Subject: Lift table for pallets, 400 a year

Hello,

We fit out small warehouses. Our customers need a stationary scissor lift table that takes a loaded pallet from near the floor up to a packing mezzanine. We would order 400 a year and hope to buy at about £1,900 each.

The table carries 1000 kg on a 1200 x 800 mm pallet, which must stand wholly on the deck. The mezzanine is 1780 mm high, and on site we must be able to set the stop 10 mm up or down. Lowered, the deck may be 350 mm high at most. The bay is 1450 x 920 mm, and nothing may stick out of it at any height. When a pallet truck crosses to the mezzanine, one axle of 400 kg can stand on that end edge of the raised deck.

Full travel may take 40 s each way, never faster than 150 mm/s. Expect up to 12 lifts an hour and 100,000 full lifts in its life, indoors, in dust. Power is a 230 V, 13 A socket. The floor takes M12 anchors. Our riggers use M10 lifting eyes and a 250 kg hoist.

It may move only while a button is held. A broken supply line or a power cut must not drop the load, and we must be able to let it down by hand. If the rim comes down on a foot, it must stop before the push reaches 150 N, anywhere round the rim. Arms that pass each other must leave 25 mm for fingers, as ISO 13854 asks. A fitter must be able to block the empty table with its deck at least 1 m up.

The maker is a steel fabricator with a small machine shop. It has £8,000 for special tools and two welders for this job.

Regards,
Purchasing

**Design reasoning**

**One stage cannot reach**

The pallet and the bay set the plan: I take a deck of 1300 x 820 mm. With 32.5 mm from each track to its pivots and 13 mm of plate, 1780 mm of height leaves 1702 mm between the bottom and top pivots. A single pair of crossed arms would have to be longer than that, and the bay is only 1450 mm long. So two stages stand one on the other, with arms of 1100 mm between end pivots. They swing from 5.9° closed, at 305 mm, to 50.7° at 1780 mm.

One end of each frame pair is pinned and the other rolls. The pinned end faces the mezzanine, so the deck rises straight and its gap to the mezzanine stays the same.

**Where to push**

The closed table is the hard case. Drawing the rolling feet together would need 2 x 9810 / tan 5.9° = 190 kN. Instead the push goes from a beam near the lower rollers to ears on the upper inner frame. The ears hold the upper pin 70 mm off the arm's line, which keeps a lever when the table is closed. The deck then rises 5.4 mm for each millimetre of stroke at the start, so the payload asks for 53 kN, and about 59 kN with the table's own weight.

Self-locking screws at about 30% efficiency would need 59 kN x 12 mm/s / 0.3 = 2.4 kW at the shaft for a 40 s lift. That is more than a single-phase motor gives from a 13 A plug. I choose oil.

One cylinder could do it, but it would load the upper beam 204 mm from each arm. Two cylinders, 125 mm either side of the middle, load it only 79 mm from the arms.

**Cylinders that only push**

The price decides the type. Weight brings the table down, so double-acting cylinders would add rod seals, hoses and a larger valve for nothing. The bore is 60 mm, the stroke in use 480 mm. Payload alone takes 26.3 kN / 2827 mm² = 93 bar; with the table's weight I estimate 105 bar, before friction. The relief valve opens at 120 bar, and I size pressure parts for 130.

At 130 bar each rod carries 36.8 kN. A 35 mm rod over the full 1155 mm between pins buckles at π² x 210,000 x 73,700 / 1155² = 114 kN, a margin of three.

A 2.1 cm³ pump at 2800 rpm gives 5.9 l/min. The cylinders take 2.7 litres, so a lift lasts about 28 s before leakage. A 1.5 kW motor covers the 1.0 kW of oil power.

A check valve and a spring-closed lowering valve hold the load. A burst valve sits in each cylinder's port, and a screw on the lowering valve opens it by hand. A compensated valve holds the descent to 5.5 l/min.

**Arms: light where they can be**

The 250 kg hoist argues for tube. A flat bar 80 mm deep, as strong in bending as 80 x 40 x 3 tube, would be 13 mm thick and weigh 8.2 kg/m against 5.2. All eight arms are 80 x 40 tube in S355. The wall is 3 mm in four of them, 5 mm in the lower outer pair, on which the cylinders stand, and 8 mm in the upper inner pair, which they push.

Inner and outer arms pass 30 mm apart. Turned bosses bridge most of that gap at the pins, with a 1.5 mm thrust washer between them. All eight pivots between arms use the same 30 mm C45 pin and PTFE-lined bush. A welded flag and one screw stop each pin from turning.

**Keeping the deck on its rollers**

The 400 kg axle stands 112 mm outside the deck's pins. With the table raised it lifts the roller end with 3924 x 112 / 697 = 630 N. The deck and its fittings, about 65 kg, hold down only some 490 N. So a lip runs 2 mm under a collar on each upper roller axle.

**A rim that feels a foot**

An aluminium frame hangs on four sprung hangers, its lower edge below the skirt and just inside its line, and can rise 25 mm. Two switches cut the lowering valve. They ride on the middles of the long bars, because a single lifted corner gives the middle of its own bar half its lift. They open at 6 mm there, so a corner may need about 12 mm.

Lifting the whole frame 6 mm takes about 42 N of weight and 37 N of spring, 79 N together. Steel bars of the same section would add 54 N and use up most of the 150 N. That justifies an extrusion die from the tool money.

**Base, deck and service**

The base is a rectangle of folded 5 mm plate, whose long sides are the roller tracks. Four posts carry the closed deck. Their caps are tapped M10, and lifting eyes reach them through holes in the deck. The deck is one folded 4 mm sheet in S355 with tracks and ribs welded under it. Folding saves seams, and the two welders are the bottleneck.

Two plate props on the lower roller axles swing down against the end rail and block the empty table at about 1140 mm.

**Making 400 a year**

Plates are laser cut, and sections are sawn. Arms are drilled in one jig so that all have the same pitch. Pin holes in the frames are finished in line after welding, since welding pulls them. Barrels are honed tube; rods are ground and chromed. Apart from jigs, only the trip bars and their corner caps need special tools.

Motor, pump, cartridge valves, hoses, seals, bushes, switches, enclosure and pendant are bought. The 24 V pendant has buttons that must be held and an emergency stop.

**Order of assembly**

The base is welded and coated, and the power unit bolted in. The four scissor frames are pinned together, then take the cylinders, hoses and rollers, and go into the base as one. The trip frame is hung under the deck. The deck is hooked over the collars with its pinned end raised, laid down and pinned. The limit switch and the cables go on last, before filling, bleeding and a load test.

**Check against the brief**

- *1000 kg, whole pallet on the deck:* the pallet fits, but the lift is not shown yet. The estimate leaves 15 bar for friction and line losses before the relief valve opens, and both must be worked out; load test to come.
- *1780 mm, set by 10 mm:* met. The switch bracket's slots give about 15 mm either way, and the pistons stop the deck about 16 mm above 1780.
- *Lowered height:* met, 305 mm of the 350 allowed.
- *Bay:* met, 1300 x 820 mm in 1450 x 920 at every height, apart from the cords.
- *400 kg on the edge:* met by calculation against tipping; the strength of the deck's edge itself is to be load tested. The lower rollers lie in open rails and would lift at an estimated 750 kg.
- *40 s:* met by calculation with a load, about 30 s each way. The empty table has little weight to press the oil out, so its descent is to be tested. At the top it gives only about 6 bar, and the losses in valves and hoses at 5.5 l/min must first be set against that.
- *150 mm/s:* met; the peak is 93 mm/s, at the start of the rise.
- *12 lifts an hour:* met. That is 10% running, and the motor is rated for 15%.
- *100,000 lifts:* to be tested. I estimate 133 MPa at the worst weld toes, in the upper inner arms, against 152 allowed. For the dust, the motor is IP54, the control box IP65, and the rods have wipers; the pivot bushes are unsealed, so the life test must be run in dust.
- *Socket, anchors and lifting eyes:* met. At 70% efficiency and a power factor of 0.95, the motor draws 1500 / (230 x 0.7 x 0.95) = 9.8 A of the 13 A. Four 14 mm holes take the anchors, and four caps the eyes.
- *250 kg hoist:* missed. I aimed at 210 kg, but the pieces add up to about 265 kg, which the specification gives. The thick upper inner arms, long bosses, wide rails and hold-downs are the price of strength, finger room and a deck that cannot tip. The riggers need a larger hoist to lift it whole, so the deck, about 65 kg, must be lifted by itself, which leaves about 200 kg. Its trip cable then needs a plug and the bare scissors a rest, and both have still to be worked out.
- *Held button, broken line, power cut:* provided for; to be tested.
- *Lowering by hand:* missed. The lowering screw sits in the base under the raised load, so a self-closing lever on a cable, kept by the pendant, must work the valve instead. The pull that the valve needs and the cable's way out past the arms have still to be worked out. The rim's switches cannot stop that descent, so a plate at the lever must say to clear the floor round the table first. The model that follows lacks this change and those to the hoisting and the main hose; all three hold up its release.
- *150 N on a foot:* not yet shown. The push is 79 N when the switches open, but a corner then has 13 mm of rise left: at 87 mm/s, the deck must stop within 0.15 s. To be tested round the rim; a slower descent is the cure, but the 40 s, empty as well as loaded, let it stretch that time to 0.2 s at most.
- *Finger gap between arms:* met, 30 mm against 25. The striker's screw passes the rail's flange at 30 mm too: the long rails are 155 mm wide for that, since 130 mm would leave only 5 mm. On the narrower rail an arm would also pass the limit switch at 9 mm. It now stands 34 mm away and reaches back to the striker with a cranked wand, which a finger can bend aside.
- *Blocked at 1 m:* met, about 1140 mm.
- *£1,900, and £8,000 for tools:* not costed. Single-acting cylinders, stock sections, one arm size and one pin serve the price. Parts, tools and weld hours must be costed before release, which will also show whether two welders can keep up with 400 a year.

Two weak spots remain. In the nearly closed table the main hose bows against a cylinder and may bend slightly tighter than its 50 mm radius, so it has a chafe sleeve and must be watched on the first table. A worn hose can burst, so its length and end fittings must be worked out anew until it keeps its radius and touches nothing. With the table propped, an arm also stands in front of two of the control box's lid screws; an offset driver reaches them.

design.py (build123d, millimetres) builds the pieces and their assembly, and ends with product, the parts list, where each made piece names the folder of its shop programs. Its other words: bodies: what moves as one, the first standing still; joins: how the copies of a body hold; joints: a tree, each at 0 in the pose drawn; stops: copies that meet at the end of a range; loops: pins that close a linkage; couples: gears, screws, belts and cables; followers: pushed along until they touch; springs: their two ends; cables: drawn only; order: each copy with the way it comes from, and how far; show: about six seconds of the product at work; slings: cloth or cord fast to two bodies; carries: the load of its use; yearly: how many are made in a year; spec: the ratings, loads, sizes and flows of such a product. Part 1 of 3:

FILE: design.py
"""Double scissor lift table for 1000 kg: two cylinders, a power unit in the base and a trip frame under the deck."""
from math import asin, atan2, cos, degrees, hypot, radians, sin

from build123d import *


# Plate in stock
SHEET, DECK_T, PLATE, BRACKET_T, THICK, HEAVY, LUG_T, FLANGE_T = 3, 4, 5, 6, 8, 10, 15, 16

# Base
BASE_L, BASE_W, RAIL_H, SIDE_RAIL_W, END_RAIL_W = 1260, 710, 50, 155, 100  # the strikers pass the side rails' flanges at 30
CROSS_BAR_X, CROSS_BAR_W, CROSS_BAR_L = 285, 100, BASE_W - 2 * SIDE_RAIL_W
ANCHOR_Y, ANCHOR_INSET, ANCHOR_D = 215, 30, 14  # for M12 floor anchors
SWITCH_X, SWITCH_PITCH, SWITCH_HOLE_Z = -55, 50, 25
CLOSED_H = 305
POST, POST_WALL, POST_L, CAP = 40, 3, CLOSED_H - DECK_T - PLATE - HEAVY, 42
POST_X = 600
POSTS = [(x, s * y) for x, y in ((-POST_X, 125), (POST_X, 290)) for s in (-1, 1)]

# Deck
DECK_L, DECK_W, SKIRT = 1300, 820, 60
DECK_HOLES = [(x, y, 16) for x, y in POSTS] + [(x, 0, 12) for x in (-POST_X, POST_X)]
CORNER_GAP = 0.5
TRACK_L, TRACK_W, TRACK_Y = 2 * POST_X, 115, 165
HOLD_DOWN_X, HOLD_DOWN_Y, HOLD_DOWN_L, HOLD_DOWN_W, HOLD_DOWN_H = -340, 270, 470, 40, 51
RIBS_X = (-420, 0, 420)
GUIDE_R, GUIDE_HOLE, RAIL_GUIDES_X, DECK_GUIDE_AT, TRACK_HOLE_Z = 12, 12, (100, 400), (110, 305), 20  # for cables
FEED_GUIDE_AT = (350, 345)  # carries the trip cable from the arm to the first switch

# Scissors. In each frame u runs along the arms from the centre pin, and v across them.
HALF, ARM_H, ARM_W = 550, 80, 40
ARM_WALL, DRIVEN_WALL, LIFTING_WALL = 3, 5, 8  # the cylinders stand on the second and push the third
ANGLE = 49.5
INNER_Y, FINGER_GAP = 204, 30  # ISO 13854 asks 25 between arms that pass
OUTER_Y = INNER_Y + ARM_W + FINGER_GAP
INNER_GAP, OUTER_GAP, OUTER_FACE = 2 * INNER_Y - ARM_W, 2 * OUTER_Y - ARM_W, OUTER_Y + ARM_W / 2
ARM_FOOT = [(HALF - 120, -ARM_H / 2), (HALF + 10, -22), (HALF + 22, -10), (HALF + 22, 12), (HALF - 5, ARM_H / 2)]
LIFTING_FOOT = [*ARM_FOOT[:-1], (HALF - 40, ARM_H / 2)]  # the thick wall is cut back from the roller
ARM_TIP = [(5 - HALF, ARM_H / 2), (-HALF - 35, 18), (-HALF - 35, -18), (5 - HALF, -ARM_H / 2)]
PLAY = 0.05  # comes off the shaft of each running fit, twice in the cylinders
TIGHT = 0.05  # a pressed bush or bearing is so much larger than its seat
BOSS_D, BOSS_L, OUTER_BOSS_L, PIN_D, BUSH_D, BUSH_L, THRUST_T = 50, 60, 53, 30, 34, 50, 1.5
BOSS_Y = INNER_GAP / 2 - 5
PIN_END = BOSS_Y - 1
PIN_L, PIN_TAP, PIN_DRILL = OUTER_FACE + PLATE - PIN_END, 18, 23
FLAG_R, FLAG_TIP_R, FLAG_REACH, KEEPER_D = 28, 13, 45, 60
SCREW_BOSS_D = 12
ROLLER_D, ROLLER_W, ROLLER_EDGE, AXLE_WASHER_T = 65, 28, 1.5, 2.5
AXLE_D, AXLE_BORE, AXLE_BUSH_D, ROLLER_BUSH_L, SLEEVE_L, LONG_SLEEVE_L = 18, 12.5, 20, 25, 40.5, 49
DECK_ROLLER_W, DECK_BUSH_L, AXLE_COLLAR = 22, 20, (25, 6, 20)
LUG_W, LUG_R, LUG_OFFSET = 60, 20, 8
PIVOT_X, PIVOT_Z = 538, PLATE + ROLLER_D / 2
CENTRE_TUBE, STAGE_TUBE, TIE_TUBE = (60, 4, INNER_GAP), (40, 3, 2 * BOSS_Y), (22, 2.5, INNER_GAP)
TIE_TUBE_AT, TIE_BAR_AT, TIE_BAR_W = (-470, 0, -17), (-445, 0, 33), 50
LOWER_BEAM, LOWER_BEAM_AT = (90, 60, 5, OUTER_GAP), (-490, 0, 5)
UPPER_BEAM, UPPER_BEAM_AT = (ARM_H, ARM_W, LIFTING_WALL, INNER_GAP), (315, 0, 20)
BEAM_PLATE_U, BEAM_PLATE_L = UPPER_BEAM_AT[0] - ARM_H / 2, 120
TONGUE_L, TONGUE_W, TONGUE_TIP = 40, 24, 12
PROP_L, PROP_R, PROP_TIP_R = 190, 18, 10
PROP_SKEW = degrees(asin((PROP_R - PROP_TIP_R) / PROP_L))  # its lower edge runs with the arm
STRIKER = (12, 2.5, 22)
CLIP_L, CLIP_W, CLIP_T, TRIP_CABLE_D = 14, 10, 1.2, 6
CLIP_EYE = ARM_WALL + CLIP_T + TRIP_CABLE_D / 2
STRIKER_U, STRIKER_V = -403, -PROP_R - STRIKER[0] / 2

# Cylinders. Heights count along the axis from the lower pin.
CYLINDER_Y, BARREL_D, ROD_D, SHAFT_D = 125, 70, 35, 25
BORE, RELIEF_BAR, PEAK_BAR = 60, 120, 130  # the relief valve opens at the one and passes the whole flow at the other
KNUCKLE_D = 45
SHAFT_U, SHAFT_V, SHAFT_L = LOWER_BEAM_AT[0] + (LOWER_BEAM[0] + KNUCKLE_D) / 2, -12, 2 * OUTER_FACE - 2
SPRING_PIN = (6, 1.2, 45)
EAR_U, EAR_V, EAR_R, EAR_END, EAR_GAP = 214, 70, 30, 347, 30
CLEVIS_L, CLEVIS_HEAD, CLEVIS_HOLE, CLEVIS_WASHER_T = 75, (30, 4), 67, 4
BARREL_EYE_D, BARREL_EYE_L, BARREL_EYE_BORE = 42, 70, 28
MID_KNUCKLE_L = 2 * CYLINDER_Y - BARREL_EYE_L - 2
END_KNUCKLE_L = OUTER_GAP / 2 - CYLINDER_Y - BARREL_EYE_L / 2 - 1
BOTTOM_Z, BOTTOM_T, BOTTOM_SPIGOT = 18, 10, 10
SEAM_ROOT, SEAM_BEVEL = BORE + 2, 3  # the vee that the bottom's weld fills
BARREL_Z, BARREL_L = BOTTOM_Z + BOTTOM_T, 583
COVER_THREAD, COVER_PITCH, COVER_THREAD_L, COVER_DEPTH, COLLAR = 64, 1.5, 16, 40, 17  # M64 x 1.5
WIPER_D, WIPER_T = 45, 7
COVER_GROOVE = (55.2, -36, -32)  # root diameter, from, to
PISTON_L, PISTON_BORE, PISTON_GROOVE, CLIP_SEAT_EDGE = 35, 25, (50, 8, 17), 0.2
ROD_L, ROD_SPIGOT, ROD_GROOVE, CLIP_GROOVE = 552, 40, (21, -14, -10.7), (23.9, -36.3, -PISTON_L)
EYE_D, EYE_T, EYE_BORE, EYE_FOOT, EYE_FOOT_W = 65, 25, 42, 38, 40
BLOCK_Z, BLOCK_W, BLOCK_L, BLOCK_FROM, BLOCK_TO = 8, 40, 50, 30, 65
PORT_Y, PORT_Z, OILWAY = 50, 9, 6
G14, G14_PITCH, G14_CORE, G14_SPOT = 13.157, 1.337, 11.8, 25  # port G1/4, ISO 1179-1
HOSE_D, HOSE_R, HOSE_CREST, TEE_Z, ELBOW_Y = 14, 60, (222, -20, 585), 390, 50
HOSE_Z = BARREL_Z + BLOCK_Z + BLOCK_L + 40
HOSE_L = TEE_Z - 29 - HOSE_Z

# Trip frame. The section counts inward from the bead's face, and up from its underside.
TRIP_L, TRIP_W, TRIP_DROP, TRIP_CORNER, TRIP_TRAVEL = 1288, 808, 118, 17, 25
BEAD_W, BEAD_H, TRIP_H, SLOT, LIP, DRAFT = 8, 17, 65, 12.5, 14.5, 1
TRIP_SECTION = [(0, 0), (BEAD_W, 0), (BEAD_W, 15), (LIP, 15), (LIP, 32), (SLOT, 32), (SLOT, BEAD_H), (BEAD_W, BEAD_H),
                (BEAD_W, 63), (SLOT, 63), (SLOT, 48), (LIP, 48), (LIP, TRIP_H), (6, TRIP_H), (6, BEAD_H), (0, BEAD_H)]
TRIP_HOLLOW = [(2, 2), (6, 2), (6, 15), (2, 15)]
CORNER_LEG, CORNER_H, CORNER_T, CORNER_SCREW, FIXING_W = 85, 45.5, 4, 70, 30
GUSSET, GUSSET_Z, HANGER_INSET = 48, 36, 27
HANGER_D, HANGER_GUIDE, HANGER_NECK, HANGER_THREAD_L, M8_WASHER_T = 20, 15, 10, 14, 1.6
HANGER_L = TRIP_DROP - GUSSET_Z - DECK_T
SPRING_D, SPRING_WIRE, SPRING_L, SPRING_FREE = 19, 1.2, 50, 67
SPRING_SEAT = SHEET + SPRING_L
SWITCH_T, SWITCH_SCREWS, LEVER_L, LEVER_ROLLER = 30, [(18, -10), (18, 10)], 28, 18  # EN 50047
TRIP_SWITCH_AT = (25, TRIP_W / 2 - 57)  # the rollers ride on the long bars' middles, which any one corner lifts
TRIP_SWITCH_DROP = TRIP_DROP - TRIP_H - (LEVER_ROLLER + TRIP_TRAVEL) / 2

# Power unit. Its pieces count from the pump's axis on the manifold's tank face.
UNIT_X, UNIT_Z, WELD_NUT_H = 280, 90, 8
UNIT_PLATE_X, UNIT_PLATE_L, UNIT_PLATE_W, UNIT_PLATE_Z = 420, 305, 340, PLATE + WELD_NUT_H
PLATE_BOLTS = [(x, y) for x in (CROSS_BAR_X, 2 * UNIT_PLATE_X - CROSS_BAR_X) for y in (-155, 155)]
WELD_NUT_HOLE = 12.5  # DIN 929 M10
EARTH_Y, EARTH_Z, TOOTHED_T, EARTH_LUG_T = 150, 25, 1, 1
MANIFOLD_L, MANIFOLD_W, MANIFOLD_TOP, MANIFOLD_FOOT = 50, 130, 60, UNIT_PLATE_Z + PLATE - UNIT_Z
TIE_PITCH, PILOT_D, PUMP_BOLT_Y, FOOT_BOLT_Y = 100, 32, 24, 30
GALLERY_X, GALLERY_Y, GALLERY_Z, RETURN_Z = 30, 35, 25, -30  # the oil returns under its lowest level
VALVES = [(-1, -GALLERY_Z), (1, -GALLERY_Z), (1, GALLERY_Z), (-1, GALLERY_Z)]  # side and height of relief, check, lowering and flow valve
VALVE_SPOT, SPOT_DEPTH = 32, 1
VALVE_Y, PORTS_Z = MANIFOLD_W / 2 - SPOT_DEPTH, MANIFOLD_TOP - SPOT_DEPTH
# A valve's cavity as (diameter, depth): the O-ring's cone of ISO 6149-1 for M20 x 1.5, the thread, its core, a lead-in and the nose's land
VALVE_CONE, VALVE_THREAD, VALVE_CORE = [(21.8, 0), (20, 3.4)], (20, 15), (18.5, 33)
VALVE_LEAD_IN, VALVE_LAND, VALVE_NOSE = [(15, 33.6), (13, 36.4)], (13, 48), 44
TANK_RING_D, TANK_GROOVE_W, TANK_GROOVE_DEPTH, TANK_MOUTH = 108, 4, 2.3, 100
TANK_L, TANK_W, TANK_H, TANK_Y, FILLER_AT, FILLER_D = 170, 260, 130, 35, (-64, 60), 19  # 5 litres
DRAIN_X, DRAIN_Z, DIPSTICK_L, DIPSTICK_MARKS = -60, 15, 110, (95, 103)  # most and least oil with the table raised
MOTOR_D, MOTOR_CORE, MOTOR_L, MOTOR_FLANGE, FILLER_NUT_H = 156, 124, 250, 10, 13  # IEC frame 80
MOTOR_SLOT, TANK_NOTCH = (UNIT_X + MANIFOLD_L + 20, 76), (UNIT_X + 1, 140)  # in the unit plate: where they end, and their width
PUMP_L, VALVE_SEAT, BANJO_Z = 58, 33, 11

# Control box: x along the motor, y up, z out through the lid
BOX_X, BOX_Y, BOX_L, BOX_W, BOX_H, LID_H, BOX_WALL, BOX_R = 420, 85, 170, 120, 63, 12, 4, 6
LID_SCREWS = [(x * (BOX_L / 2 - BOX_R), y * (BOX_W / 2 - BOX_R)) for x in (-1, 1) for y in (-1, 1)]
LID_SEAT, LID_THREAD_L, GASKET_W, GASKET_T, GASKET_SQUEEZE, LID_GROOVE = 8, 12, 2.4, 2, 0.6, 3
GEAR_X, GEAR_Y, GEAR_PLATE_Z, GEAR_PLATE_END, GEAR_PLATE_SCREWS = -41, 27, 10, 70, [(-75, 0), (-6, -50), (-6, 50)]
TRANSFORMER, TRANSFORMER_FOOT, CONTACTOR, CONTACTOR_FOOT = (57, 50, 56), (34, 0), (58, 45, 57), (25, 17.5)
BOARD_X, BOARD_L, BOARD_W, BOARD_T, STANDOFF_D, STANDOFF_L = 33, 70, 100, 1.6, 4.2, 8
GEAR_Z, BOARD_Z = GEAR_PLATE_Z + SHEET, GEAR_PLATE_Z + STANDOFF_L
BOARD_HOLES = [(x, y) for x in (-31, 31) for y in (-46, 46)]
TERMINAL_X, TERMINALS = 24, {"pendant": -30.5, "contactor": -14.3, "limit": -3.1, "supply": 8.1, "valve": 19.3, "trip": 33}
GEAR_SCREWS = [(GEAR_X + s * x, row + s * y) for row, (x, y) in ((GEAR_Y, TRANSFORMER_FOOT), (-GEAR_Y, CONTACTOR_FOOT)) for s in (-1, 1)]
BOARD_SCREWS = [(BOARD_X + x, y) for x, y in BOARD_HOLES]
GLANDS = [Pos(BOX_L / 2, y, z) * Rot(0, 90, 0) for z in (48, 20) for y in (-30, 0, 30)]

LIMIT_W, LIMIT_T, LIMIT_H, LIMIT_Z, LIMIT_SCREW_Z, LIMIT_SCREWS, LIMIT_SEAT, WAND_Z, WAND_D = 40, 16, 49, 46, 86, 25, 6, 100, 6
LIMIT_SLOT = 16  # sets the raised height by 15 either way
WAND_CRANK = 25  # from the switch, clear of the arm, back to the striker

# Pendant
PENDANT_H, BUTTON_Z, BUTTONS = 55, 47, {"stop button": -45, "up button": 5, "down button": 50}
BUTTON_TRAVEL, POPPET_LIFT = 3, 3

UP, DOWN = (Align.CENTER, Align.CENTER, Align.MIN), (Align.CENTER, Align.CENTER, Align.MAX)
X, Y, Z = Vector(1, 0, 0), Vector(0, 1, 0), Vector(0, 0, 1)


def hole(at, along, d, depth, **finish):
    """A drilled hole; finish is tap with tap_depth and pitch, or ream."""
    return {"at": tuple(at), "along": tuple(along), "d": d, "depth": depth, **finish}


def arm_hole(x, y, d, **finish):
    return hole((x, y, ARM_W / 2), -Z, d, ARM_W + 10, **finish)


def shaft_bore(length):
    return hole((0, 0, length / 2), -Z, SHAFT_D - 0.3, length + 10, ream=SHAFT_D)


ARM_HOLES = [arm_hole(-HALF, 0, BOSS_D), arm_hole(0, 0, BOSS_D)]
AXLE_HOLE = arm_hole(HALF, 0, AXLE_D - 0.3, ream=AXLE_D)
FLAG_HOLES = [arm_hole(x, 0, SCREW_BOSS_D + 0.2) for x in (-FLAG_REACH, FLAG_REACH - HALF)]
STRIKER_HOLE = arm_hole(-STRIKER_U, STRIKER_V, SCREW_BOSS_D + 0.2)
SCREW_BOSS_HOLES = [hole((0, 0, 0), -Z, 5, ARM_W + 3, tap=6, tap_depth=12)]
SHAFT_HOLE = arm_hole(-SHAFT_U, SHAFT_V, SHAFT_D + 1)
ANCHOR_HOLES = [hole((x, ANCHOR_INSET, 0), Z, ANCHOR_D, 11) for x in (-ANCHOR_Y, ANCHOR_Y)]
CROSS_BAR_HOLES = [hole((0, PLATE / 2, y), -Y, WELD_NUT_HOLE, 11) for x, y in PLATE_BOLTS[:2]]
PIVOT_RAIL_HOLES = [*ANCHOR_HOLES, *[hole((y, BASE_L / 2 - x, 0), Z, WELD_NUT_HOLE, 11) for x, y in PLATE_BOLTS[2:]],
                    hole((EARTH_Y, 0, EARTH_Z), Y, 4.2, 11, tap=5, tap_depth=8)]
SWITCH_HOLES = [hole((SWITCH_X + (n - 2.5) * SWITCH_PITCH, 0, SWITCH_HOLE_Z), Y, 4.2, 11, tap=5, tap_depth=8) for n in range(5)]
TRACK_HOLES = [hole((0, 0, TRACK_HOLE_Z), Y, GUIDE_HOLE, 9)]  # a cable crosses the deck inside the middle rib
CAP_HOLES = [hole((0, 0, HEAVY), -Z, 8.5, 19, tap=10, tap_depth=14)]
LUG_HOLES = [hole((0, 0, LUG_T), -Z, AXLE_BUSH_D - 0.3, 24, ream=AXLE_BUSH_D)]
EAR_HOLES = [hole((EAR_U, EAR_V, LUG_T), -Z, SHAFT_D - 0.3, 25, ream=SHAFT_D)]
KNUCKLE_HOLES = [hole((0, KNUCKLE_D / 2, 0), -Y, SPRING_PIN[0], 48)]
CROSS_HOLES = [hole((0, SHAFT_D / 2, 0), -Y, SPRING_PIN[0] + 1, 29)]  # wide, so that the pin takes none of the thrust
PULLER_HOLE = hole((0, 0, SHAFT_L / 2), -Z, 8.5, PIN_DRILL, tap=10, tap_depth=PIN_TAP)  # to turn and draw the shaft
CLEVIS_HOLES = [hole((SHAFT_D / 2, 0, -CLEVIS_HOLE), -X, 4, 28)]
BARREL_EYE_HOLES = [hole((-BARREL_EYE_D / 2, 0, 0), X, 5, 14, tap=6, tap_depth=10)]
ROD_EYE_HOLES = [hole((-EYE_D / 2, 0, EYE_T / 2), X, 5, 15, tap=6, tap_depth=8)]
BARREL_HOLES = [hole((0, BARREL_D / 2, BLOCK_Z + PORT_Z), -Y, OILWAY, 9)]
BREATHER_Z = 6  # vents the room above the piston
COVER_HOLES = [hole((-BARREL_D / 2, 0, BREATHER_Z), X, 4.2, 13, tap=5, tap_depth=7),
               hole((-23, 0, -COVER_DEPTH), Z, 4, COVER_DEPTH + BREATHER_Z),
               hole((BARREL_D / 2, 0, COLLAR / 2), -X, 6, 6)]  # for a pin spanner
BLOCK_HOLES = [hole((0, PORT_Y, BLOCK_L), -Z, G14_CORE, 20, tap=G14, tap_depth=14, pitch=G14_PITCH),
               hole((0, PORT_Y, BLOCK_L), -Z, OILWAY, BLOCK_L - PORT_Z + 3),
               hole((0, BLOCK_FROM, PORT_Z), Y, OILWAY - 1, PORT_Y - BLOCK_FROM + 1)]
CORNER_HOLES = [hole(CORNER_SCREW * leg, way, 3.3, 9, tap=4, tap_depth=6) for leg, way in ((Y, Z), (Z, Y))]
BRACKET_HOLES = [hole((s * LIMIT_SCREWS / 2, LIMIT_SCREW_Z, BRACKET_T), -Z, 4.2, 11, tap=5, tap_depth=8) for s in (-1, 1)]
BOX_BRACKET_HOLES = [hole((x, y, PLATE), -Z, 3.3, 9, tap=4, tap_depth=7) for x, y in LID_SCREWS]
GEAR_PLATE_HOLES = [*[hole((x, y, SHEET), -Z, 3.3, 7, tap=4, tap_depth=5) for x, y in GEAR_SCREWS],
                    *[hole((x, y, SHEET), -Z, STANDOFF_D, 6) for x, y in BOARD_SCREWS]]
DRAIN_HOLES = [hole((DRAIN_X, TANK_W / 2, TANK_H - DRAIN_Z), -Y, FILLER_D, 10)]
MANIFOLD_HOLES = [
    *[hole((GALLERY_X, s * VALVE_Y, z), -s * Y, 8, 70) for s, z in VALVES],  # join the noses of opposite valves
    hole((0, 0, -GALLERY_Z), X, OILWAY, GALLERY_X),  # from the pump
    hole((0, -GALLERY_Y, RETURN_Z), X, 7, GALLERY_X),  # relief and flow valve to tank
    *[hole((GALLERY_X, y, PORTS_Z), -Z, 7, PORTS_Z + GALLERY_Z) for y in (-GALLERY_Y, GALLERY_Y)],  # join each side's valves to its port
    *[hole((GALLERY_X, y, PORTS_Z), -Z, G14_CORE, 19, tap=G14, tap_depth=14, pitch=G14_PITCH) for y in (-GALLERY_Y, GALLERY_Y)],
    *[hole((0, y, 0), X, 6.8, 20, tap=8, tap_depth=16) for y in (-PUMP_BOLT_Y, PUMP_BOLT_Y)],
    *[hole((GALLERY_X, y, MANIFOLD_FOOT), Z, 8.5, 24, tap=10, tap_depth=18) for y in (-FOOT_BOLT_Y, FOOT_BOLT_Y)]]


# Shapes that several pieces share

def drill(holes):
    """Cuts holes, with the drill's point, into the piece being built."""
    for h in holes:
        d, depth = h.get("ream", h["d"]), h["depth"]
        bit = turned((0, 0), (d, 0), (d, depth), (0, depth + 0.3 * h["d"]))
        with Locations(Plane(h["at"], z_dir=h["along"])):
            add(bit, mode=Mode.SUBTRACT)
            if "tap" in h:
                Cylinder(h["tap"] / 2, h["tap_depth"], align=UP, mode=Mode.SUBTRACT)


def shank(d, start, end, mode=Mode.ADD, plane=Plane.XY):
    """Adds or cuts a round length between two heights."""
    with Locations(plane.offset(start)):
        Cylinder(d / 2, end - start, align=UP, mode=mode)


def turned(*profile):
    """A solid of revolution from its (diameter, z) corners."""
    with BuildPart() as part:
        with BuildSketch(Plane.XZ):
            Polygon(*[(d / 2, z) for d, z in profile], align=None)
        revolve(axis=Axis.Z)
    return part.part


def groove(outside, root, start, end):
    return [(outside, start), (root, start), (root, end), (outside, end)]

def ring(outside, bore, length, edge=0, start=0):
    with BuildPart() as part:
        shank(outside, start, start + length)
        Hole(bore / 2)
        if edge:
            chamfer(part.edges().filter_by(GeomType.CIRCLE), edge)
    return part.part


def tube(d, wall, length):
    return ring(d, d - 2 * wall, length, start=-length / 2)


def box_tube(width, height, wall, length, plane=Plane.XY):
    with BuildPart() as part:
        with BuildSketch(plane):
            RectangleRounded(width, height, 1.5 * wall)
            RectangleRounded(width - 2 * wall, height - 2 * wall, wall / 2, mode=Mode.SUBTRACT)
        extrude(amount=length / 2, both=True)
    return part.part


def angle(leg, flange, t, length):
    """Plate bent once along x, at a radius of its thickness."""
    with BuildPart() as part:
        with BuildSketch(Plane.YZ):
            with Locations((leg, flange)):
                RectangleRounded(2 * leg, 2 * flange, 2 * t)
                RectangleRounded(2 * (leg - t), 2 * (flange - t), t, mode=Mode.SUBTRACT)
            Rectangle(leg, flange, align=Align.MIN, mode=Mode.INTERSECT)
        extrude(amount=length / 2, both=True)
    return part.part

def channel(width, depth, t, length):
    """Plate with both edges bent up along x."""
    with BuildPart() as part:
        add(Pos(0, -width / 2, 0) * angle(width / 2, depth, t, length))
        mirror(about=Plane.XZ)
    return part.part


def drop(radius, tip, reach, t):
    """Plate that tapers from a round at the origin to a smaller one along x."""
    with BuildPart() as part:
        with BuildSketch():
            flank = Y.rotate(Axis.Z, -degrees(asin((radius - tip) / reach)))
            with BuildLine():
                side = Line(radius * flank, reach * X + tip * flank)
                RadiusArc((-radius, 0), side @ 0, radius)
                RadiusArc(side @ 1, (reach + tip, 0), tip)
                mirror(about=Plane.XZ)
            make_face()
        extrude(amount=t, dir=Z)
    return part.part


def hexagon(flats, height, start=0):
    with BuildPart() as part:
        with BuildSketch(Plane.XY.offset(start)):
            RegularPolygon(flats / 2, 6, major_radius=False)
        extrude(amount=height)
        top, edge = start + height, flats * 0.06
        add(turned((0, start), (0.98 * flats, start), (1.2 * flats, start + edge), (1.2 * flats, top - edge),
                   (0.98 * flats, top), (0, top)), mode=Mode.INTERSECT)
    return part.part


# Base

def rail(length, width, mitre, lap=0, holes=()):
    with BuildPart() as part:
        add(angle(width, RAIL_H, PLATE, length - 2 * lap))
        with BuildSketch():  # the bend stops short of the corner, which the weld fills
            end, heel = length / 2, 2 * PLATE
            Polygon((end, 0), (end, width), (end - mitre, width), (end - heel, heel), (end - heel, 0), align=None)
            mirror(about=Plane.YZ)
        extrude(amount=heel, dir=Z, mode=Mode.SUBTRACT)
        drill(holes)
    return part.part


def make_front_rail():
    return rail(BASE_L, SIDE_RAIL_W, END_RAIL_W, holes=SWITCH_HOLES)


def make_back_rail():
    return rail(BASE_L, SIDE_RAIL_W, END_RAIL_W)


def make_end_rail():
    return rail(BASE_W, END_RAIL_W, SIDE_RAIL_W, PLATE, ANCHOR_HOLES)


def make_pivot_rail():
    return rail(BASE_W, END_RAIL_W, SIDE_RAIL_W, PLATE, PIVOT_RAIL_HOLES)


def make_cross_bar():
    with BuildPart() as part:
        Box(CROSS_BAR_W, PLATE, CROSS_BAR_L)
        drill(CROSS_BAR_HOLES)
    return part.part


def make_post():
    return box_tube(POST, POST, POST_WALL, POST_L)


def make_post_cap():
    """Carries the closed deck, and takes an M10 lifting eye."""
    with BuildPart() as part:
        with BuildSketch():
            RectangleRounded(CAP, CAP, 5)
        extrude(amount=HEAVY)
        drill(CAP_HOLES)
    return part.part


def make_pivot_lug():
    with BuildPart() as part:
        with BuildSketch():
            Circle(LUG_R)
            Polygon((-LUG_W / 2, -ROLLER_D / 2), (LUG_W / 2, -ROLLER_D / 2), (LUG_R, 0), (-LUG_R, 0), align=None)
        extrude(amount=LUG_T)
        drill(LUG_HOLES)
    return part.part


# Deck

def make_deck():
    """It lies on its face, as on the brake."""
    with BuildPart() as part:
        heel = 2 * DECK_T  # the bends stop short of the corners, which the weld fills
        add(channel(DECK_W, SKIRT, DECK_T, DECK_L - 2 * heel))
        add(Rot(0, 0, 90) * channel(DECK_L, SKIRT, DECK_T, DECK_W - 2 * heel))
        with BuildSketch(Plane.XY.offset(heel)):
            with GridLocations(0, DECK_W - DECK_T, 1, 2):
                Rectangle(DECK_L, DECK_T)
            with GridLocations(DECK_L - DECK_T, 0, 2, 1):
                Rectangle(DECK_T, DECK_W - 2 * (DECK_T + CORNER_GAP))
        extrude(amount=SKIRT - heel)
        for x, y, d in DECK_HOLES:
            with Locations((x, y)):
                Hole(d / 2)
    return part.part


def make_track():
    with BuildPart() as part:
        add(angle(TRACK_W, RAIL_H, DECK_T, TRACK_L))
        with Locations((0, TRACK_W)), GridLocations(TRACK_L, 0, 2, 1):  # clears the posts
            Box(CAP + 8, 30, 2 * DECK_T, mode=Mode.SUBTRACT)
        drill(TRACK_HOLES)
    return part.part


def make_hold_down():
    """Closes the track to a channel: its lip runs 2 under the collar on the roller's axle, and keeps the deck from tipping up."""
    return angle(HOLD_DOWN_W, HOLD_DOWN_H, DECK_T, HOLD_DOWN_L)


def make_rib():
    return box_tube(POST, POST, POST_WALL, 2 * TRACK_Y)


def make_cable_guide():
    with BuildPart() as part:
        with BuildSketch():
            Circle(GUIDE_R)
            Rectangle(2 * GUIDE_R, GUIDE_R, align=(Align.CENTER, Align.MAX))
            Circle(GUIDE_HOLE / 2, mode=Mode.SUBTRACT)
        extrude(amount=DECK_T)
    return part.part


# Scissors

def arm(wall, holes=(), foot=ARM_FOOT):
    """Its foot, at +x, is cut away to clear the rail."""
    with BuildPart() as part:
        add(box_tube(ARM_H, ARM_W, wall, 2 * HALF + ARM_H, Plane.YZ))
        with BuildSketch():
            Polygon(*foot, *ARM_TIP, align=None)
        extrude(amount=ARM_W, both=True, mode=Mode.INTERSECT)
        drill([*ARM_HOLES, AXLE_HOLE, *holes])
    return part.part


def make_lower_inner_arm():
    return arm(ARM_WALL)


def make_lower_outer_arm():
    return arm(DRIVEN_WALL, [*FLAG_HOLES, STRIKER_HOLE, SHAFT_HOLE])


def make_upper_inner_arm():
    return arm(LIFTING_WALL, foot=LIFTING_FOOT)


def make_upper_outer_arm():
    return arm(ARM_WALL, FLAG_HOLES)


def make_inner_boss():
    return ring(BOSS_D - 0.2, BUSH_D, BOSS_L, edge=1)


def make_outer_boss():
    return ring(BOSS_D - 0.2, PIN_D, OUTER_BOSS_L, edge=1)


def make_screw_boss():
    """Welded flush through an arm, whose wall is too thin for a thread."""
    with BuildPart() as part:
        shank(SCREW_BOSS_D, -ARM_W, 0)
        drill(SCREW_BOSS_HOLES)
    return part.part


def make_centre_tube():
    return tube(*CENTRE_TUBE)


def make_stage_tube():
    return tube(*STAGE_TUBE)


def make_tie_tube():
    return tube(*TIE_TUBE)


def make_tie_bar():
    with BuildPart() as part:
        Box(TIE_BAR_W, THICK, OUTER_GAP)
    return part.part


def make_lower_beam():
    return box_tube(*LOWER_BEAM)


def make_middle_knuckle():
    with BuildPart() as part:
        Cylinder(KNUCKLE_D / 2, MID_KNUCKLE_L)
        drill([shaft_bore(MID_KNUCKLE_L), *KNUCKLE_HOLES])
    return part.part


def make_end_knuckle():
    with BuildPart() as part:
        Cylinder(KNUCKLE_D / 2, END_KNUCKLE_L)
        drill([shaft_bore(END_KNUCKLE_L)])
    return part.part


def make_upper_beam():
    return box_tube(*UPPER_BEAM)


def make_beam_plate():
    """Its tongues carry the welds on the arms past their highest moment; the toes at the tips are ground smooth."""
    with BuildPart() as part:
        with BuildSketch() as outline:
            edge, tip = INNER_Y + TONGUE_W / 2, TONGUE_TIP / 2
            Polygon((0, 0), (BEAM_PLATE_L, 0), (BEAM_PLATE_L, edge), (0, edge), (-TONGUE_L, INNER_Y + tip), (-TONGUE_L, INNER_Y - tip),
                    (0, edge - TONGUE_W), align=None)
            mirror(about=Plane.XZ)
            fillet([corner for corner in outline.vertices() if corner.X < 1 and 1 < abs(corner.Y) < edge - 1], 5)
        extrude(amount=HEAVY, dir=Z)
    return part.part


def make_ear():
    with BuildPart() as part:
        with BuildSketch() as outline:
            seat, top = ARM_H / 2 + HEAVY, EAR_V + EAR_R
            Polygon((EAR_U, EAR_V - EAR_R), (EAR_U + 32, EAR_V - EAR_R), (BEAM_PLATE_U - 12, 8), (BEAM_PLATE_U, 8),
                    (BEAM_PLATE_U, seat), (EAR_END, seat), (EAR_END, top), (EAR_U, top), align=None)
            fillet(outline.vertices().sort_by_distance((EAR_END, top))[0], 12)
            with Locations((EAR_U, EAR_V)):
                Circle(EAR_R)
        extrude(amount=LUG_T)
        drill(EAR_HOLES)
    return part.part


def make_pivot_pin():
    with BuildPart() as part:
        shank(PIN_D - PLAY, -PIN_L, 0)
        chamfer(part.edges().filter_by(GeomType.CIRCLE), 1)
        drill([hole((0, 0, 0), -Z, 8.5, PIN_DRILL, tap=10, tap_depth=PIN_TAP)])
    return part.part


def make_flag():
    with BuildPart() as part:
        add(drop(FLAG_R, FLAG_TIP_R, FLAG_REACH, PLATE))
        Hole(PIN_D / 2 + 0.1)
        with Locations((FLAG_REACH, 0)):
            Hole(3.3)
    return part.part


def make_keeper():
    return ring(KEEPER_D, 11, PLATE)


def make_roller():
    return ring(ROLLER_D, AXLE_BUSH_D, ROLLER_W, edge=ROLLER_EDGE)


def make_deck_roller():
    return ring(ROLLER_D, AXLE_BUSH_D, DECK_ROLLER_W, edge=ROLLER_EDGE)


def make_axle_collar():
    return tube(*AXLE_COLLAR)


def make_axle_sleeve():
    return ring(AXLE_D - PLAY, AXLE_BORE, SLEEVE_L, edge=0.4)


def make_long_sleeve():
    return ring(AXLE_D - PLAY, AXLE_BORE, LONG_SLEEVE_L, edge=0.4)


def make_service_strut():
    """Swung over onto the rail, it keeps the table from closing. Its round tip seats in the end rail's corner, and takes the thrust
    along the middle."""
    with BuildPart() as part:
        add(Rot(0, 0, -PROP_SKEW) * drop(PROP_R, PROP_TIP_R, PROP_L, THICK))
        Hole(AXLE_D / 2 + 0.15)
    return part.part


def make_striker():
    return tube(*STRIKER)


# Cylinders

def make_cylinder_shaft():
    with BuildPart() as part:
        Cylinder((SHAFT_D - PLAY) / 2, SHAFT_L)
        chamfer(part.edges().filter_by(GeomType.CIRCLE), 1)
        drill([*CROSS_HOLES, PULLER_HOLE])
    return part.part


def make_barrel_eye():
    with BuildPart() as part:
        add(ring(BARREL_EYE_D, BARREL_EYE_BORE, BARREL_EYE_L, edge=1, start=-BARREL_EYE_L / 2))
        drill(BARREL_EYE_HOLES)
    return part.part


def make_barrel_bottom():
    with BuildPart() as part:
        add(turned((0, 0), (BARREL_D - 2, 0), (BARREL_D, 1), (BARREL_D, BOTTOM_T - SEAM_BEVEL), (SEAM_ROOT, BOTTOM_T), (0, BOTTOM_T)))
        shank(BORE - 0.2, BOTTOM_T, BOTTOM_T + BOTTOM_SPIGOT)
        with Locations((0, 0, -BOTTOM_Z)):
            Cylinder(BARREL_EYE_D / 2, BARREL_D + 2, rotation=(90, 0, 0), mode=Mode.SUBTRACT)
    return part.part


BARREL_MOUTH = [(COVER_THREAD, BARREL_L), (COVER_THREAD, BARREL_L - 18), (COVER_THREAD - COVER_PITCH, BARREL_L - 18),
                (COVER_THREAD - COVER_PITCH, BARREL_L - 22), (BORE, BARREL_L - 26)]


def make_barrel():
    with BuildPart() as part:
        add(turned((BORE, 0), (SEAM_ROOT, 0), (BARREL_D, SEAM_BEVEL), (BARREL_D, BARREL_L), *BARREL_MOUTH))
        drill(BARREL_HOLES)
    return part.part


def make_port_block():
    with BuildPart() as part:
        with BuildSketch():
            with Locations((0, (BLOCK_FROM + BLOCK_TO) / 2)):
                Rectangle(BLOCK_W, BLOCK_TO - BLOCK_FROM)
            Circle(BARREL_D / 2, mode=Mode.SUBTRACT)
        extrude(amount=BLOCK_L)
        drill(BLOCK_HOLES)
    return part.part


def make_head_cover():
    """Screwed in with thread lock; its inner face is the piston's stop."""
    with BuildPart() as part:
        spigot = BORE - 2 * PLAY
        add(turned((ROD_D, -COVER_DEPTH), (spigot - 2, -COVER_DEPTH), (spigot, 1 - COVER_DEPTH), *groove(spigot, *COVER_GROOVE),
                   (spigot, -COVER_THREAD_L - 2), (COVER_THREAD, -COVER_THREAD_L), (COVER_THREAD, -3), (COVER_THREAD - 2.5, -3),
                   (COVER_THREAD - 2.5, 0), (BARREL_D - 2, 0), (BARREL_D, 1), (BARREL_D, COLLAR - 1), (BARREL_D - 2, COLLAR),
                   (WIPER_D, COLLAR), (WIPER_D, COLLAR - WIPER_T), (ROD_D, COLLAR - WIPER_T)))
        drill(COVER_HOLES)
    return part.part


def make_piston():
    """One end of the bore leads the O-ring in. The other is only deburred: a DIN 471 circlip needs a square seat."""
    with BuildPart() as part:
        add(ring(BORE - 2 * PLAY, PISTON_BORE, PISTON_L))
        bottom, top = part.faces().filter_by(Plane.XY).sort_by(Axis.Z)
        chamfer([*top.edges(), bottom.outer_wire().edge()], 1)
        chamfer(bottom.inner_wires()[0].edge(), CLIP_SEAT_EDGE)
        root, start, end = PISTON_GROOVE
        add(ring(BORE, root, end - start, start=start), mode=Mode.SUBTRACT)
    return part.part


def make_rod():
    rod, spigot = ROD_D - 2 * PLAY, PISTON_BORE - PLAY  # the chrome takes up nearly half of the rod's play
    return turned((0, -ROD_SPIGOT), (spigot - 2, -ROD_SPIGOT), (spigot, 1 - ROD_SPIGOT), *groove(spigot, *CLIP_GROOVE),
                  *groove(spigot, *ROD_GROOVE), (spigot, 0), (rod - 2, 0), (rod, 3), (rod, ROD_L - 5), (EYE_T, ROD_L), (0, ROD_L))


def make_rod_eye():
    with BuildPart() as part:
        with BuildSketch():
            Circle(EYE_D / 2)
            Rectangle(EYE_FOOT_W, EYE_FOOT, align=(Align.CENTER, Align.MAX))
        extrude(amount=EYE_T)
        Hole((EYE_BORE - TIGHT) / 2)
        drill(ROD_EYE_HOLES)
    return part.part


def make_clevis_pin():
    with BuildPart() as part:
        shank(SHAFT_D - PLAY, -CLEVIS_L, 0)
        shank(CLEVIS_HEAD[0], 0, CLEVIS_HEAD[1])
        ends = part.edges().sort_by(Axis.Z)
        chamfer([ends[0], ends[-1]], 1)
        drill(CLEVIS_HOLES)
    return part.part


# Trip frame

def trip_bar(side):
    with BuildPart() as part:
        with BuildSketch(Plane.YZ):
            Polygon(*TRIP_SECTION, align=None)
            Polygon(*TRIP_HOLLOW, align=None, mode=Mode.SUBTRACT)
        extrude(amount=side / 2 - TRIP_CORNER, both=True)
    return part.part


def make_long_trip_bar():
    return trip_bar(TRIP_L)


def make_short_trip_bar():
    return trip_bar(TRIP_W)


def make_corner_plate():
    with BuildPart() as part:
        add(angle(CORNER_LEG, CORNER_LEG, CORNER_T, CORNER_H))
        drill(CORNER_HOLES)
    return part.part


def make_fixing_plate():
    """Clamps the lips of a trip bar to the corner plate in its slot."""
    with BuildPart() as part:
        with BuildSketch():
            RectangleRounded(FIXING_W, FIXING_W, 3)
            Circle(2.25, mode=Mode.SUBTRACT)
        extrude(amount=CORNER_T)
    return part.part


def make_corner_cap():
    """Closes the beads' corner; its two tongues lie in their hollows. Parted at mid-height."""
    with BuildPart() as part:
        end, tip = TRIP_CORNER - 0.2, TRIP_CORNER + 12
        with BuildSketch():
            Polygon((0, 2), (2, 0), (end, 0), (end, BEAD_W), (BEAD_W, BEAD_W), (BEAD_W, end), (0, end), align=None)
        extrude(amount=BEAD_H / 2, both=True, taper=DRAFT)
        with BuildSketch():
            Polygon((2.1, 2.1), (tip, 2.1), (tip, 5.9), (5.9, 5.9), (5.9, tip), (2.1, tip), align=None)
        extrude(amount=BEAD_H / 2 - 2.1, both=True, taper=DRAFT)
        with BuildSketch(Plane.XY.offset(-BEAD_H / 2)):
            Polygon((2.3, 2.3), (end - 2.3, 2.3), (end - 2.3, 5.7), (5.7, 5.7), (5.7, end - 2.3), (2.3, end - 2.3), align=None)
        extrude(amount=BEAD_H - 2.3, taper=DRAFT, mode=Mode.SUBTRACT)
    return part.part

def make_hanger_plate():
    with BuildPart() as part:
        with BuildSketch():
            Polygon((0, 5), (5, 0), (GUSSET, 0), (GUSSET, HANGER_INSET), (HANGER_INSET, GUSSET), (0, GUSSET), align=None)
            with Locations((HANGER_INSET, HANGER_INSET)):
                Circle(HANGER_NECK / 2 + 0.75, mode=Mode.SUBTRACT)
        extrude(amount=SHEET)
    return part.part

HANGER_PROFILE = [(6, -HANGER_THREAD_L), (8, 1 - HANGER_THREAD_L), (8, 0), (HANGER_NECK, 0), (HANGER_NECK, SHEET + TRIP_TRAVEL),
                  (HANGER_GUIDE, SHEET + TRIP_TRAVEL), (HANGER_GUIDE, SPRING_SEAT), (HANGER_D, SPRING_SEAT)]
HANGER_RELIEF = (6, -2, 0)


def make_hanger():
    """The frame slides on its neck, between the nut's washer and the first shoulder; the second seats the spring."""
    with BuildPart() as part:
        add(turned((0, -HANGER_THREAD_L), *HANGER_PROFILE, (HANGER_D, HANGER_L), (0, HANGER_L)))
        root, start, end = HANGER_RELIEF
        add(ring(HANGER_NECK, root, end - start, start=start), mode=Mode.SUBTRACT)
    return part.part


def make_trip_spring():
    return ring(SPRING_D, SPRING_D - 2 * SPRING_WIRE, SPRING_L)


def make_trip_bracket():
    with BuildPart() as part:
        with BuildSketch():
            with Locations((SWITCH_SCREWS[0][0], TRIP_SWITCH_DROP - DECK_T)):
                Rectangle(50, 46, align=(Align.CENTER, Align.MAX))
            with Locations(*SWITCH_SCREWS):
                Circle(2.25, mode=Mode.SUBTRACT)
        extrude(amount=SHEET)
    return part.part


def make_limit_bracket():
    with BuildPart() as part:
        with BuildSketch() as outline:
            with Locations((0, SWITCH_HOLE_Z)):
                Rectangle(SWITCH_PITCH + LIMIT_SLOT + 20, 22)
                Rectangle(LIMIT_W + 2, LIMIT_Z + LIMIT_H - SWITCH_HOLE_Z, align=(Align.CENTER, Align.MIN))
            fillet(outline.vertices(), 3)
            with Locations((0, SWITCH_HOLE_Z)), GridLocations(SWITCH_PITCH, 0, 2, 1):
                SlotCenterToCenter(LIMIT_SLOT, 5.5, mode=Mode.SUBTRACT)
        extrude(amount=BRACKET_T)
        drill(BRACKET_HOLES)
    return part.part


# Power unit

def make_unit_plate():
    """The motor lies in its slot; the notch lets the tank drop off the pump."""
    with BuildPart() as part:
        with BuildSketch():
            with Locations((UNIT_PLATE_X, 0)):
                RectangleRounded(UNIT_PLATE_L + 2, UNIT_PLATE_W + 4, 5)
            with Locations(*PLATE_BOLTS, *[(UNIT_X + GALLERY_X, y) for y in (-FOOT_BOLT_Y, FOOT_BOLT_Y)]):
                Circle(5.5, mode=Mode.SUBTRACT)
            for (end, width), side in ((MOTOR_SLOT, Align.MIN), (TANK_NOTCH, Align.MAX)):
                with Locations((end, 0)):
                    RectangleRounded(UNIT_PLATE_L, width, 5, align=(side, Align.CENTER), mode=Mode.SUBTRACT)
        extrude(amount=PLATE)
    return part.part


def make_box_bracket():
    with BuildPart() as part:
        with BuildSketch() as outline:
            with Locations((0, BOX_W / 2)):
                Rectangle(BOX_L, BOX_W / 2 - MANIFOLD_FOOT, align=(Align.CENTER, Align.MAX))
            fillet(outline.vertices().group_by(Axis.Y)[-1], BOX_R)
            RectangleRounded(BOX_L - 50, BOX_W - 40, 10, mode=Mode.SUBTRACT)
        extrude(amount=PLATE)
        drill(BOX_BRACKET_HOLES)
    return part.part


def make_manifold():
    with BuildPart() as part:
        with Locations((0, 0, MANIFOLD_FOOT)):
            Box(MANIFOLD_L, MANIFOLD_W, MANIFOLD_TOP - MANIFOLD_FOOT, align=(Align.MIN, Align.CENTER, Align.MIN))
        with BuildSketch(Plane.YZ):
            Circle(PILOT_D / 2)
            with GridLocations(TIE_PITCH, TIE_PITCH, 2, 2):
                Circle(4.5)
        extrude(amount=MANIFOLD_L, mode=Mode.SUBTRACT)
        add(Plane.YZ * ring(TANK_RING_D + TANK_GROOVE_W, TANK_RING_D - TANK_GROOVE_W, TANK_GROOVE_DEPTH), mode=Mode.SUBTRACT)
        land, depth = VALVE_LAND
        cavity = turned((0, -SPOT_DEPTH), (VALVE_SPOT, -SPOT_DEPTH), (VALVE_SPOT, 0), *VALVE_CONE, VALVE_THREAD,
                        (VALVE_CORE[0], VALVE_THREAD[1]), VALVE_CORE, *VALVE_LEAD_IN, VALVE_LAND, (0, depth + 0.18 * land))
        with Locations(*[Plane((GALLERY_X, s * VALVE_Y, z), z_dir=-s * Y) for s, z in VALVES]):
            add(cavity, mode=Mode.SUBTRACT)
        with Locations((GALLERY_X, -GALLERY_Y), (GALLERY_X, GALLERY_Y)):
            shank(G14_SPOT, PORTS_Z, MANIFOLD_TOP, Mode.SUBTRACT)
        drill(MANIFOLD_HOLES)
    return part.part


TANK_HOLES = [hole((x * TIE_PITCH / 2, y * TIE_PITCH / 2, FLANGE_T), -Z, 6.8, 12.5, tap=8, tap_depth=10.5)
              for x in (-1, 1) for y in (-1, 1)]


def make_tank_flange():
    with BuildPart() as part:
        with BuildSketch():
            RectangleRounded(MANIFOLD_W, 2 * MANIFOLD_TOP, 8)
            Circle(TANK_MOUTH / 2, mode=Mode.SUBTRACT)
        extrude(amount=FLANGE_T)
        drill(TANK_HOLES)
    return part.part


def make_tank_shell():
    with BuildPart() as part:
        add(channel(TANK_W, TANK_H, SHEET, TANK_L))
        with Locations(FILLER_AT):
            Hole(FILLER_D / 2)
        drill(DRAIN_HOLES)
    return part.part


def make_tank_floor():
    """Floor and end walls in one; it fits between the shell's sides."""
    with BuildPart() as part:
        add(channel(TANK_L, TANK_H - SHEET, SHEET, TANK_W - 2 * SHEET))
        fillet(part.edges().group_by(Axis.Z)[-1].filter_by(Axis.Y), SHEET)
        shank(TANK_MOUTH, 0, TANK_L, Mode.SUBTRACT, Plane((TANK_Y, 0, TANK_H - MANIFOLD_TOP), z_dir=Y))
    return part.part


# Control box. Case, lid, gasket and lid screws are a stock enclosure.

def box_room(grow, start, end):
    """The room inside the wall, which leaves the four corner wells outside."""
    with BuildPart() as part:
        with BuildSketch(Plane.XY.offset(start)):
            Rectangle(BOX_L - 2 * (BOX_WALL - grow), BOX_W - 2 * (BOX_WALL - grow))
            with GridLocations(BOX_L, BOX_W, 2, 2):
                radius = 2 * BOX_WALL - grow
                RectangleRounded(2 * (BOX_R + radius), 2 * (BOX_R + radius), radius, mode=Mode.SUBTRACT)
        extrude(amount=end - start)
    return part.part


def rim_band(width, start, end):
    return box_room((BOX_WALL + width) / 2, start, end) - box_room((BOX_WALL - width) / 2, start, end)


def make_control_box():
    """A tongue on its rim centres the lid and presses the gasket. It is fixed through the wells, under the lid screws."""
    with BuildPart() as part:
        with BuildSketch():
            RectangleRounded(BOX_L, BOX_W, BOX_R)
        extrude(amount=BOX_H)
        add(box_room(0, BOX_WALL, BOX_H), mode=Mode.SUBTRACT)
        add(rim_band(GASKET_W / 2, BOX_H, BOX_H + LID_GROOVE - GASKET_T + GASKET_SQUEEZE))
        with Locations(*LID_SCREWS):
            Hole(2.25)
            shank(7.4, BOX_WALL, BOX_H, Mode.SUBTRACT)
            shank(8, BOX_H - LID_THREAD_L - 2, BOX_H, Mode.SUBTRACT)
        with Locations(*GEAR_PLATE_SCREWS):
            shank(8, BOX_WALL, GEAR_PLATE_Z)
            shank(2.8, 2, GEAR_PLATE_Z, Mode.SUBTRACT)
        with Locations(*GLANDS):
            shank(16.2, -BOX_WALL, 0, Mode.SUBTRACT)
    return part.part


def make_box_lid():
    with BuildPart() as part:
        with BuildSketch():
            RectangleRounded(BOX_L, BOX_W, BOX_R)
        extrude(amount=LID_H)
        chamfer(part.edges().group_by(Axis.Z)[-1], 3)
        add([box_room(0, 0, LID_H - 3), rim_band(GASKET_W, 0, LID_GROOVE)], mode=Mode.SUBTRACT)
        with Locations(*LID_SCREWS):
            Hole(4.1)
            shank(10, LID_SEAT, LID_H, Mode.SUBTRACT)
    return part.part


def make_lid_gasket():
    return rim_band(GASKET_W, 0, GASKET_T)


def make_lid_screw():
    with BuildPart() as part:
        shank(8, -LID_SEAT - LID_THREAD_L, 0)
        shank(9.5, 0, 3)
        with Locations((0, 0, 3)), PolarLocations(0, 2, 0, 180):
            Box(6, 1.2, 4, mode=Mode.SUBTRACT)
    return part.part


def make_gear_plate():
    with BuildPart() as part:
        add(box_room(-1, 0, SHEET))
        split(bisect_by=Plane.YZ.offset(GEAR_PLATE_END), keep=Keep.BOTTOM)
        with Locations(*GEAR_PLATE_SCREWS):
            Hole(2)
        drill(GEAR_PLATE_HOLES)
    return part.part


def make_relay_board():
    with BuildPart() as part:
        with BuildSketch():
            Rectangle(BOARD_L, BOARD_W)
            with Locations(*BOARD_HOLES):
                Circle(1.6, mode=Mode.SUBTRACT)
        extrude(amount=BOARD_T)
    return part.part


# Bought: fasteners and seals

HEX_HEADS = {5: (8, 3.5), 6: (10, 4), 10: (16, 6.4), 12: (18, 7.5)}  # across flats, height
CAP_HEADS = {3: (5.5, 2.5), 4: (7, 3), 5: (8.5, 4), 6: (10, 5), 8: (13, 6)}  # diameter, key


def bolt(d, length):
    with BuildPart() as part:
        add(hexagon(*HEX_HEADS[d]))
        shank(d, -length, 0)
    return part.part


def cap_screw(d, length):
    head, key = CAP_HEADS[d]
    with BuildPart() as part:
        add(turned((0, -length), (d, -length), (d, 0), (head, 0), (head, 0.9 * d), (head - 0.2 * d, d), (0, d)))
        with BuildSketch(Plane.XY.offset(d)):
            RegularPolygon(key / 2, 6, major_radius=False)
        extrude(amount=-0.55 * d, mode=Mode.SUBTRACT)
    return part.part


def make_spring_pin():
    """As it sits: free, it is 0.5 wider."""
    with BuildPart() as part:
        add(tube(*SPRING_PIN))
        Box(*SPRING_PIN, align=(Align.MIN, Align.CENTER, Align.CENTER), mode=Mode.SUBTRACT)
    return part.part


def tapping_screw(length):
    return turned((0, -length), (0.7, -length), (3.5, 2.8 - length), (3.5, 0), (6.6, 0), (6.6, 1.7), (4.5, 2.9), (0, 2.9))


def make_standoff():
    return ring(STANDOFF_D, 3, STANDOFF_L)


def nut(d, flats, height, collar=0):
    with BuildPart() as part:
        add(hexagon(flats, height))
        if collar:
            shank(0.88 * flats, height, height + collar)
        Hole(d / 2)
    return part.part


def bush(seat, bore, length):
    return ring(seat + TIGHT, bore, length)


def o_ring(bore, cord):
    with BuildPart() as part:
        Torus((bore + cord) / 2, cord / 2)
    return part.part


def make_circlip():
    with BuildPart() as part:
        add(ring(31, CLIP_GROOVE[0], 1.2))
        Box(20, 3, 3, align=(Align.MIN, Align.CENTER, Align.CENTER), mode=Mode.SUBTRACT)
    return part.part


def make_split_pin():
    with BuildPart() as part:
        shank(4, -26.5, 1)
        with Locations((0, 0, -26.5)):  # the spread legs
            Cylinder(1.4, 14, rotation=(90, 0, 0))
        with Locations((0, 0, 3.5)):
            Torus(2.7, 1.3, rotation=(0, 90, 0))
    return part.part


def plug(thread, length, flats, height, *crown):
    """A male thread under a hexagon."""
    with BuildPart() as part:
        add(hexagon(flats, height))
        shank(thread, -length, 0)
        add(turned((0, height), *crown, (0, crown[-1][1])))
    return part.part


def make_grease_nipple():
    return plug(6, 5, 7, 3, (4.5, 3), (4.5, 5), (6.5, 6.5), (4, 9))


def make_breather():
    return plug(5, 4, 8, 3, (6.5, 3), (5, 5))


def make_filler_cap():
    with BuildPart() as part:
        add(plug(16, 10, 19, 6, (20, 6), (20, 24), (24, 24), (24, 36), (18, 40)))
        shank(4, -DIPSTICK_L, -10)
        for mark in DIPSTICK_MARKS:
            add(Pos(0, 0, -mark) * ring(5, 3, 1), mode=Mode.SUBTRACT)
    return part.part


def blanking_plug(thread, flats):
    return plug(thread, 11, flats, 6, (flats - 1, 6), (flats - 2, 6.5))


# Bought: hydraulics

def make_burst_valve():
    with BuildPart() as part:
        add(plug(G14, 11, 19, 12, (G14, 12), (G14, 24)))
        Hole(OILWAY / 2)
    return part.part


def union_nut():
    with BuildPart() as part:
        add(hexagon(19, 16))
        shank(G14, 0, 10, Mode.SUBTRACT)
        Hole(OILWAY / 2)
    return part.part


def ferrule():
    """The hose ends at z = 0."""
    return turned((OILWAY, -10), (11, -10), (11, -4), (18, -4), (18, 28), (HOSE_D, 28), (HOSE_D, 0), (OILWAY, 0))


def make_hose_end():
    with BuildPart() as part:
        add([union_nut(), Pos(0, 0, 26) * ferrule()])
    return part.part


def make_hose_elbow():
    with BuildPart() as part:
        with BuildLine(Plane.YZ):
            FilletPolyline((28, 0), (ELBOW_Y, 0), (ELBOW_Y, -19), radius=16)
        with BuildSketch(Plane.XZ.offset(-28)):
            Circle(5)
            Circle(OILWAY / 2, mode=Mode.SUBTRACT)
        sweep()
        add([Pos(0, 12, 0) * Rot(-90, 0, 0) * union_nut(), Pos(0, ELBOW_Y, -29) * Rot(180, 0, 0) * ferrule()])
    return part.part
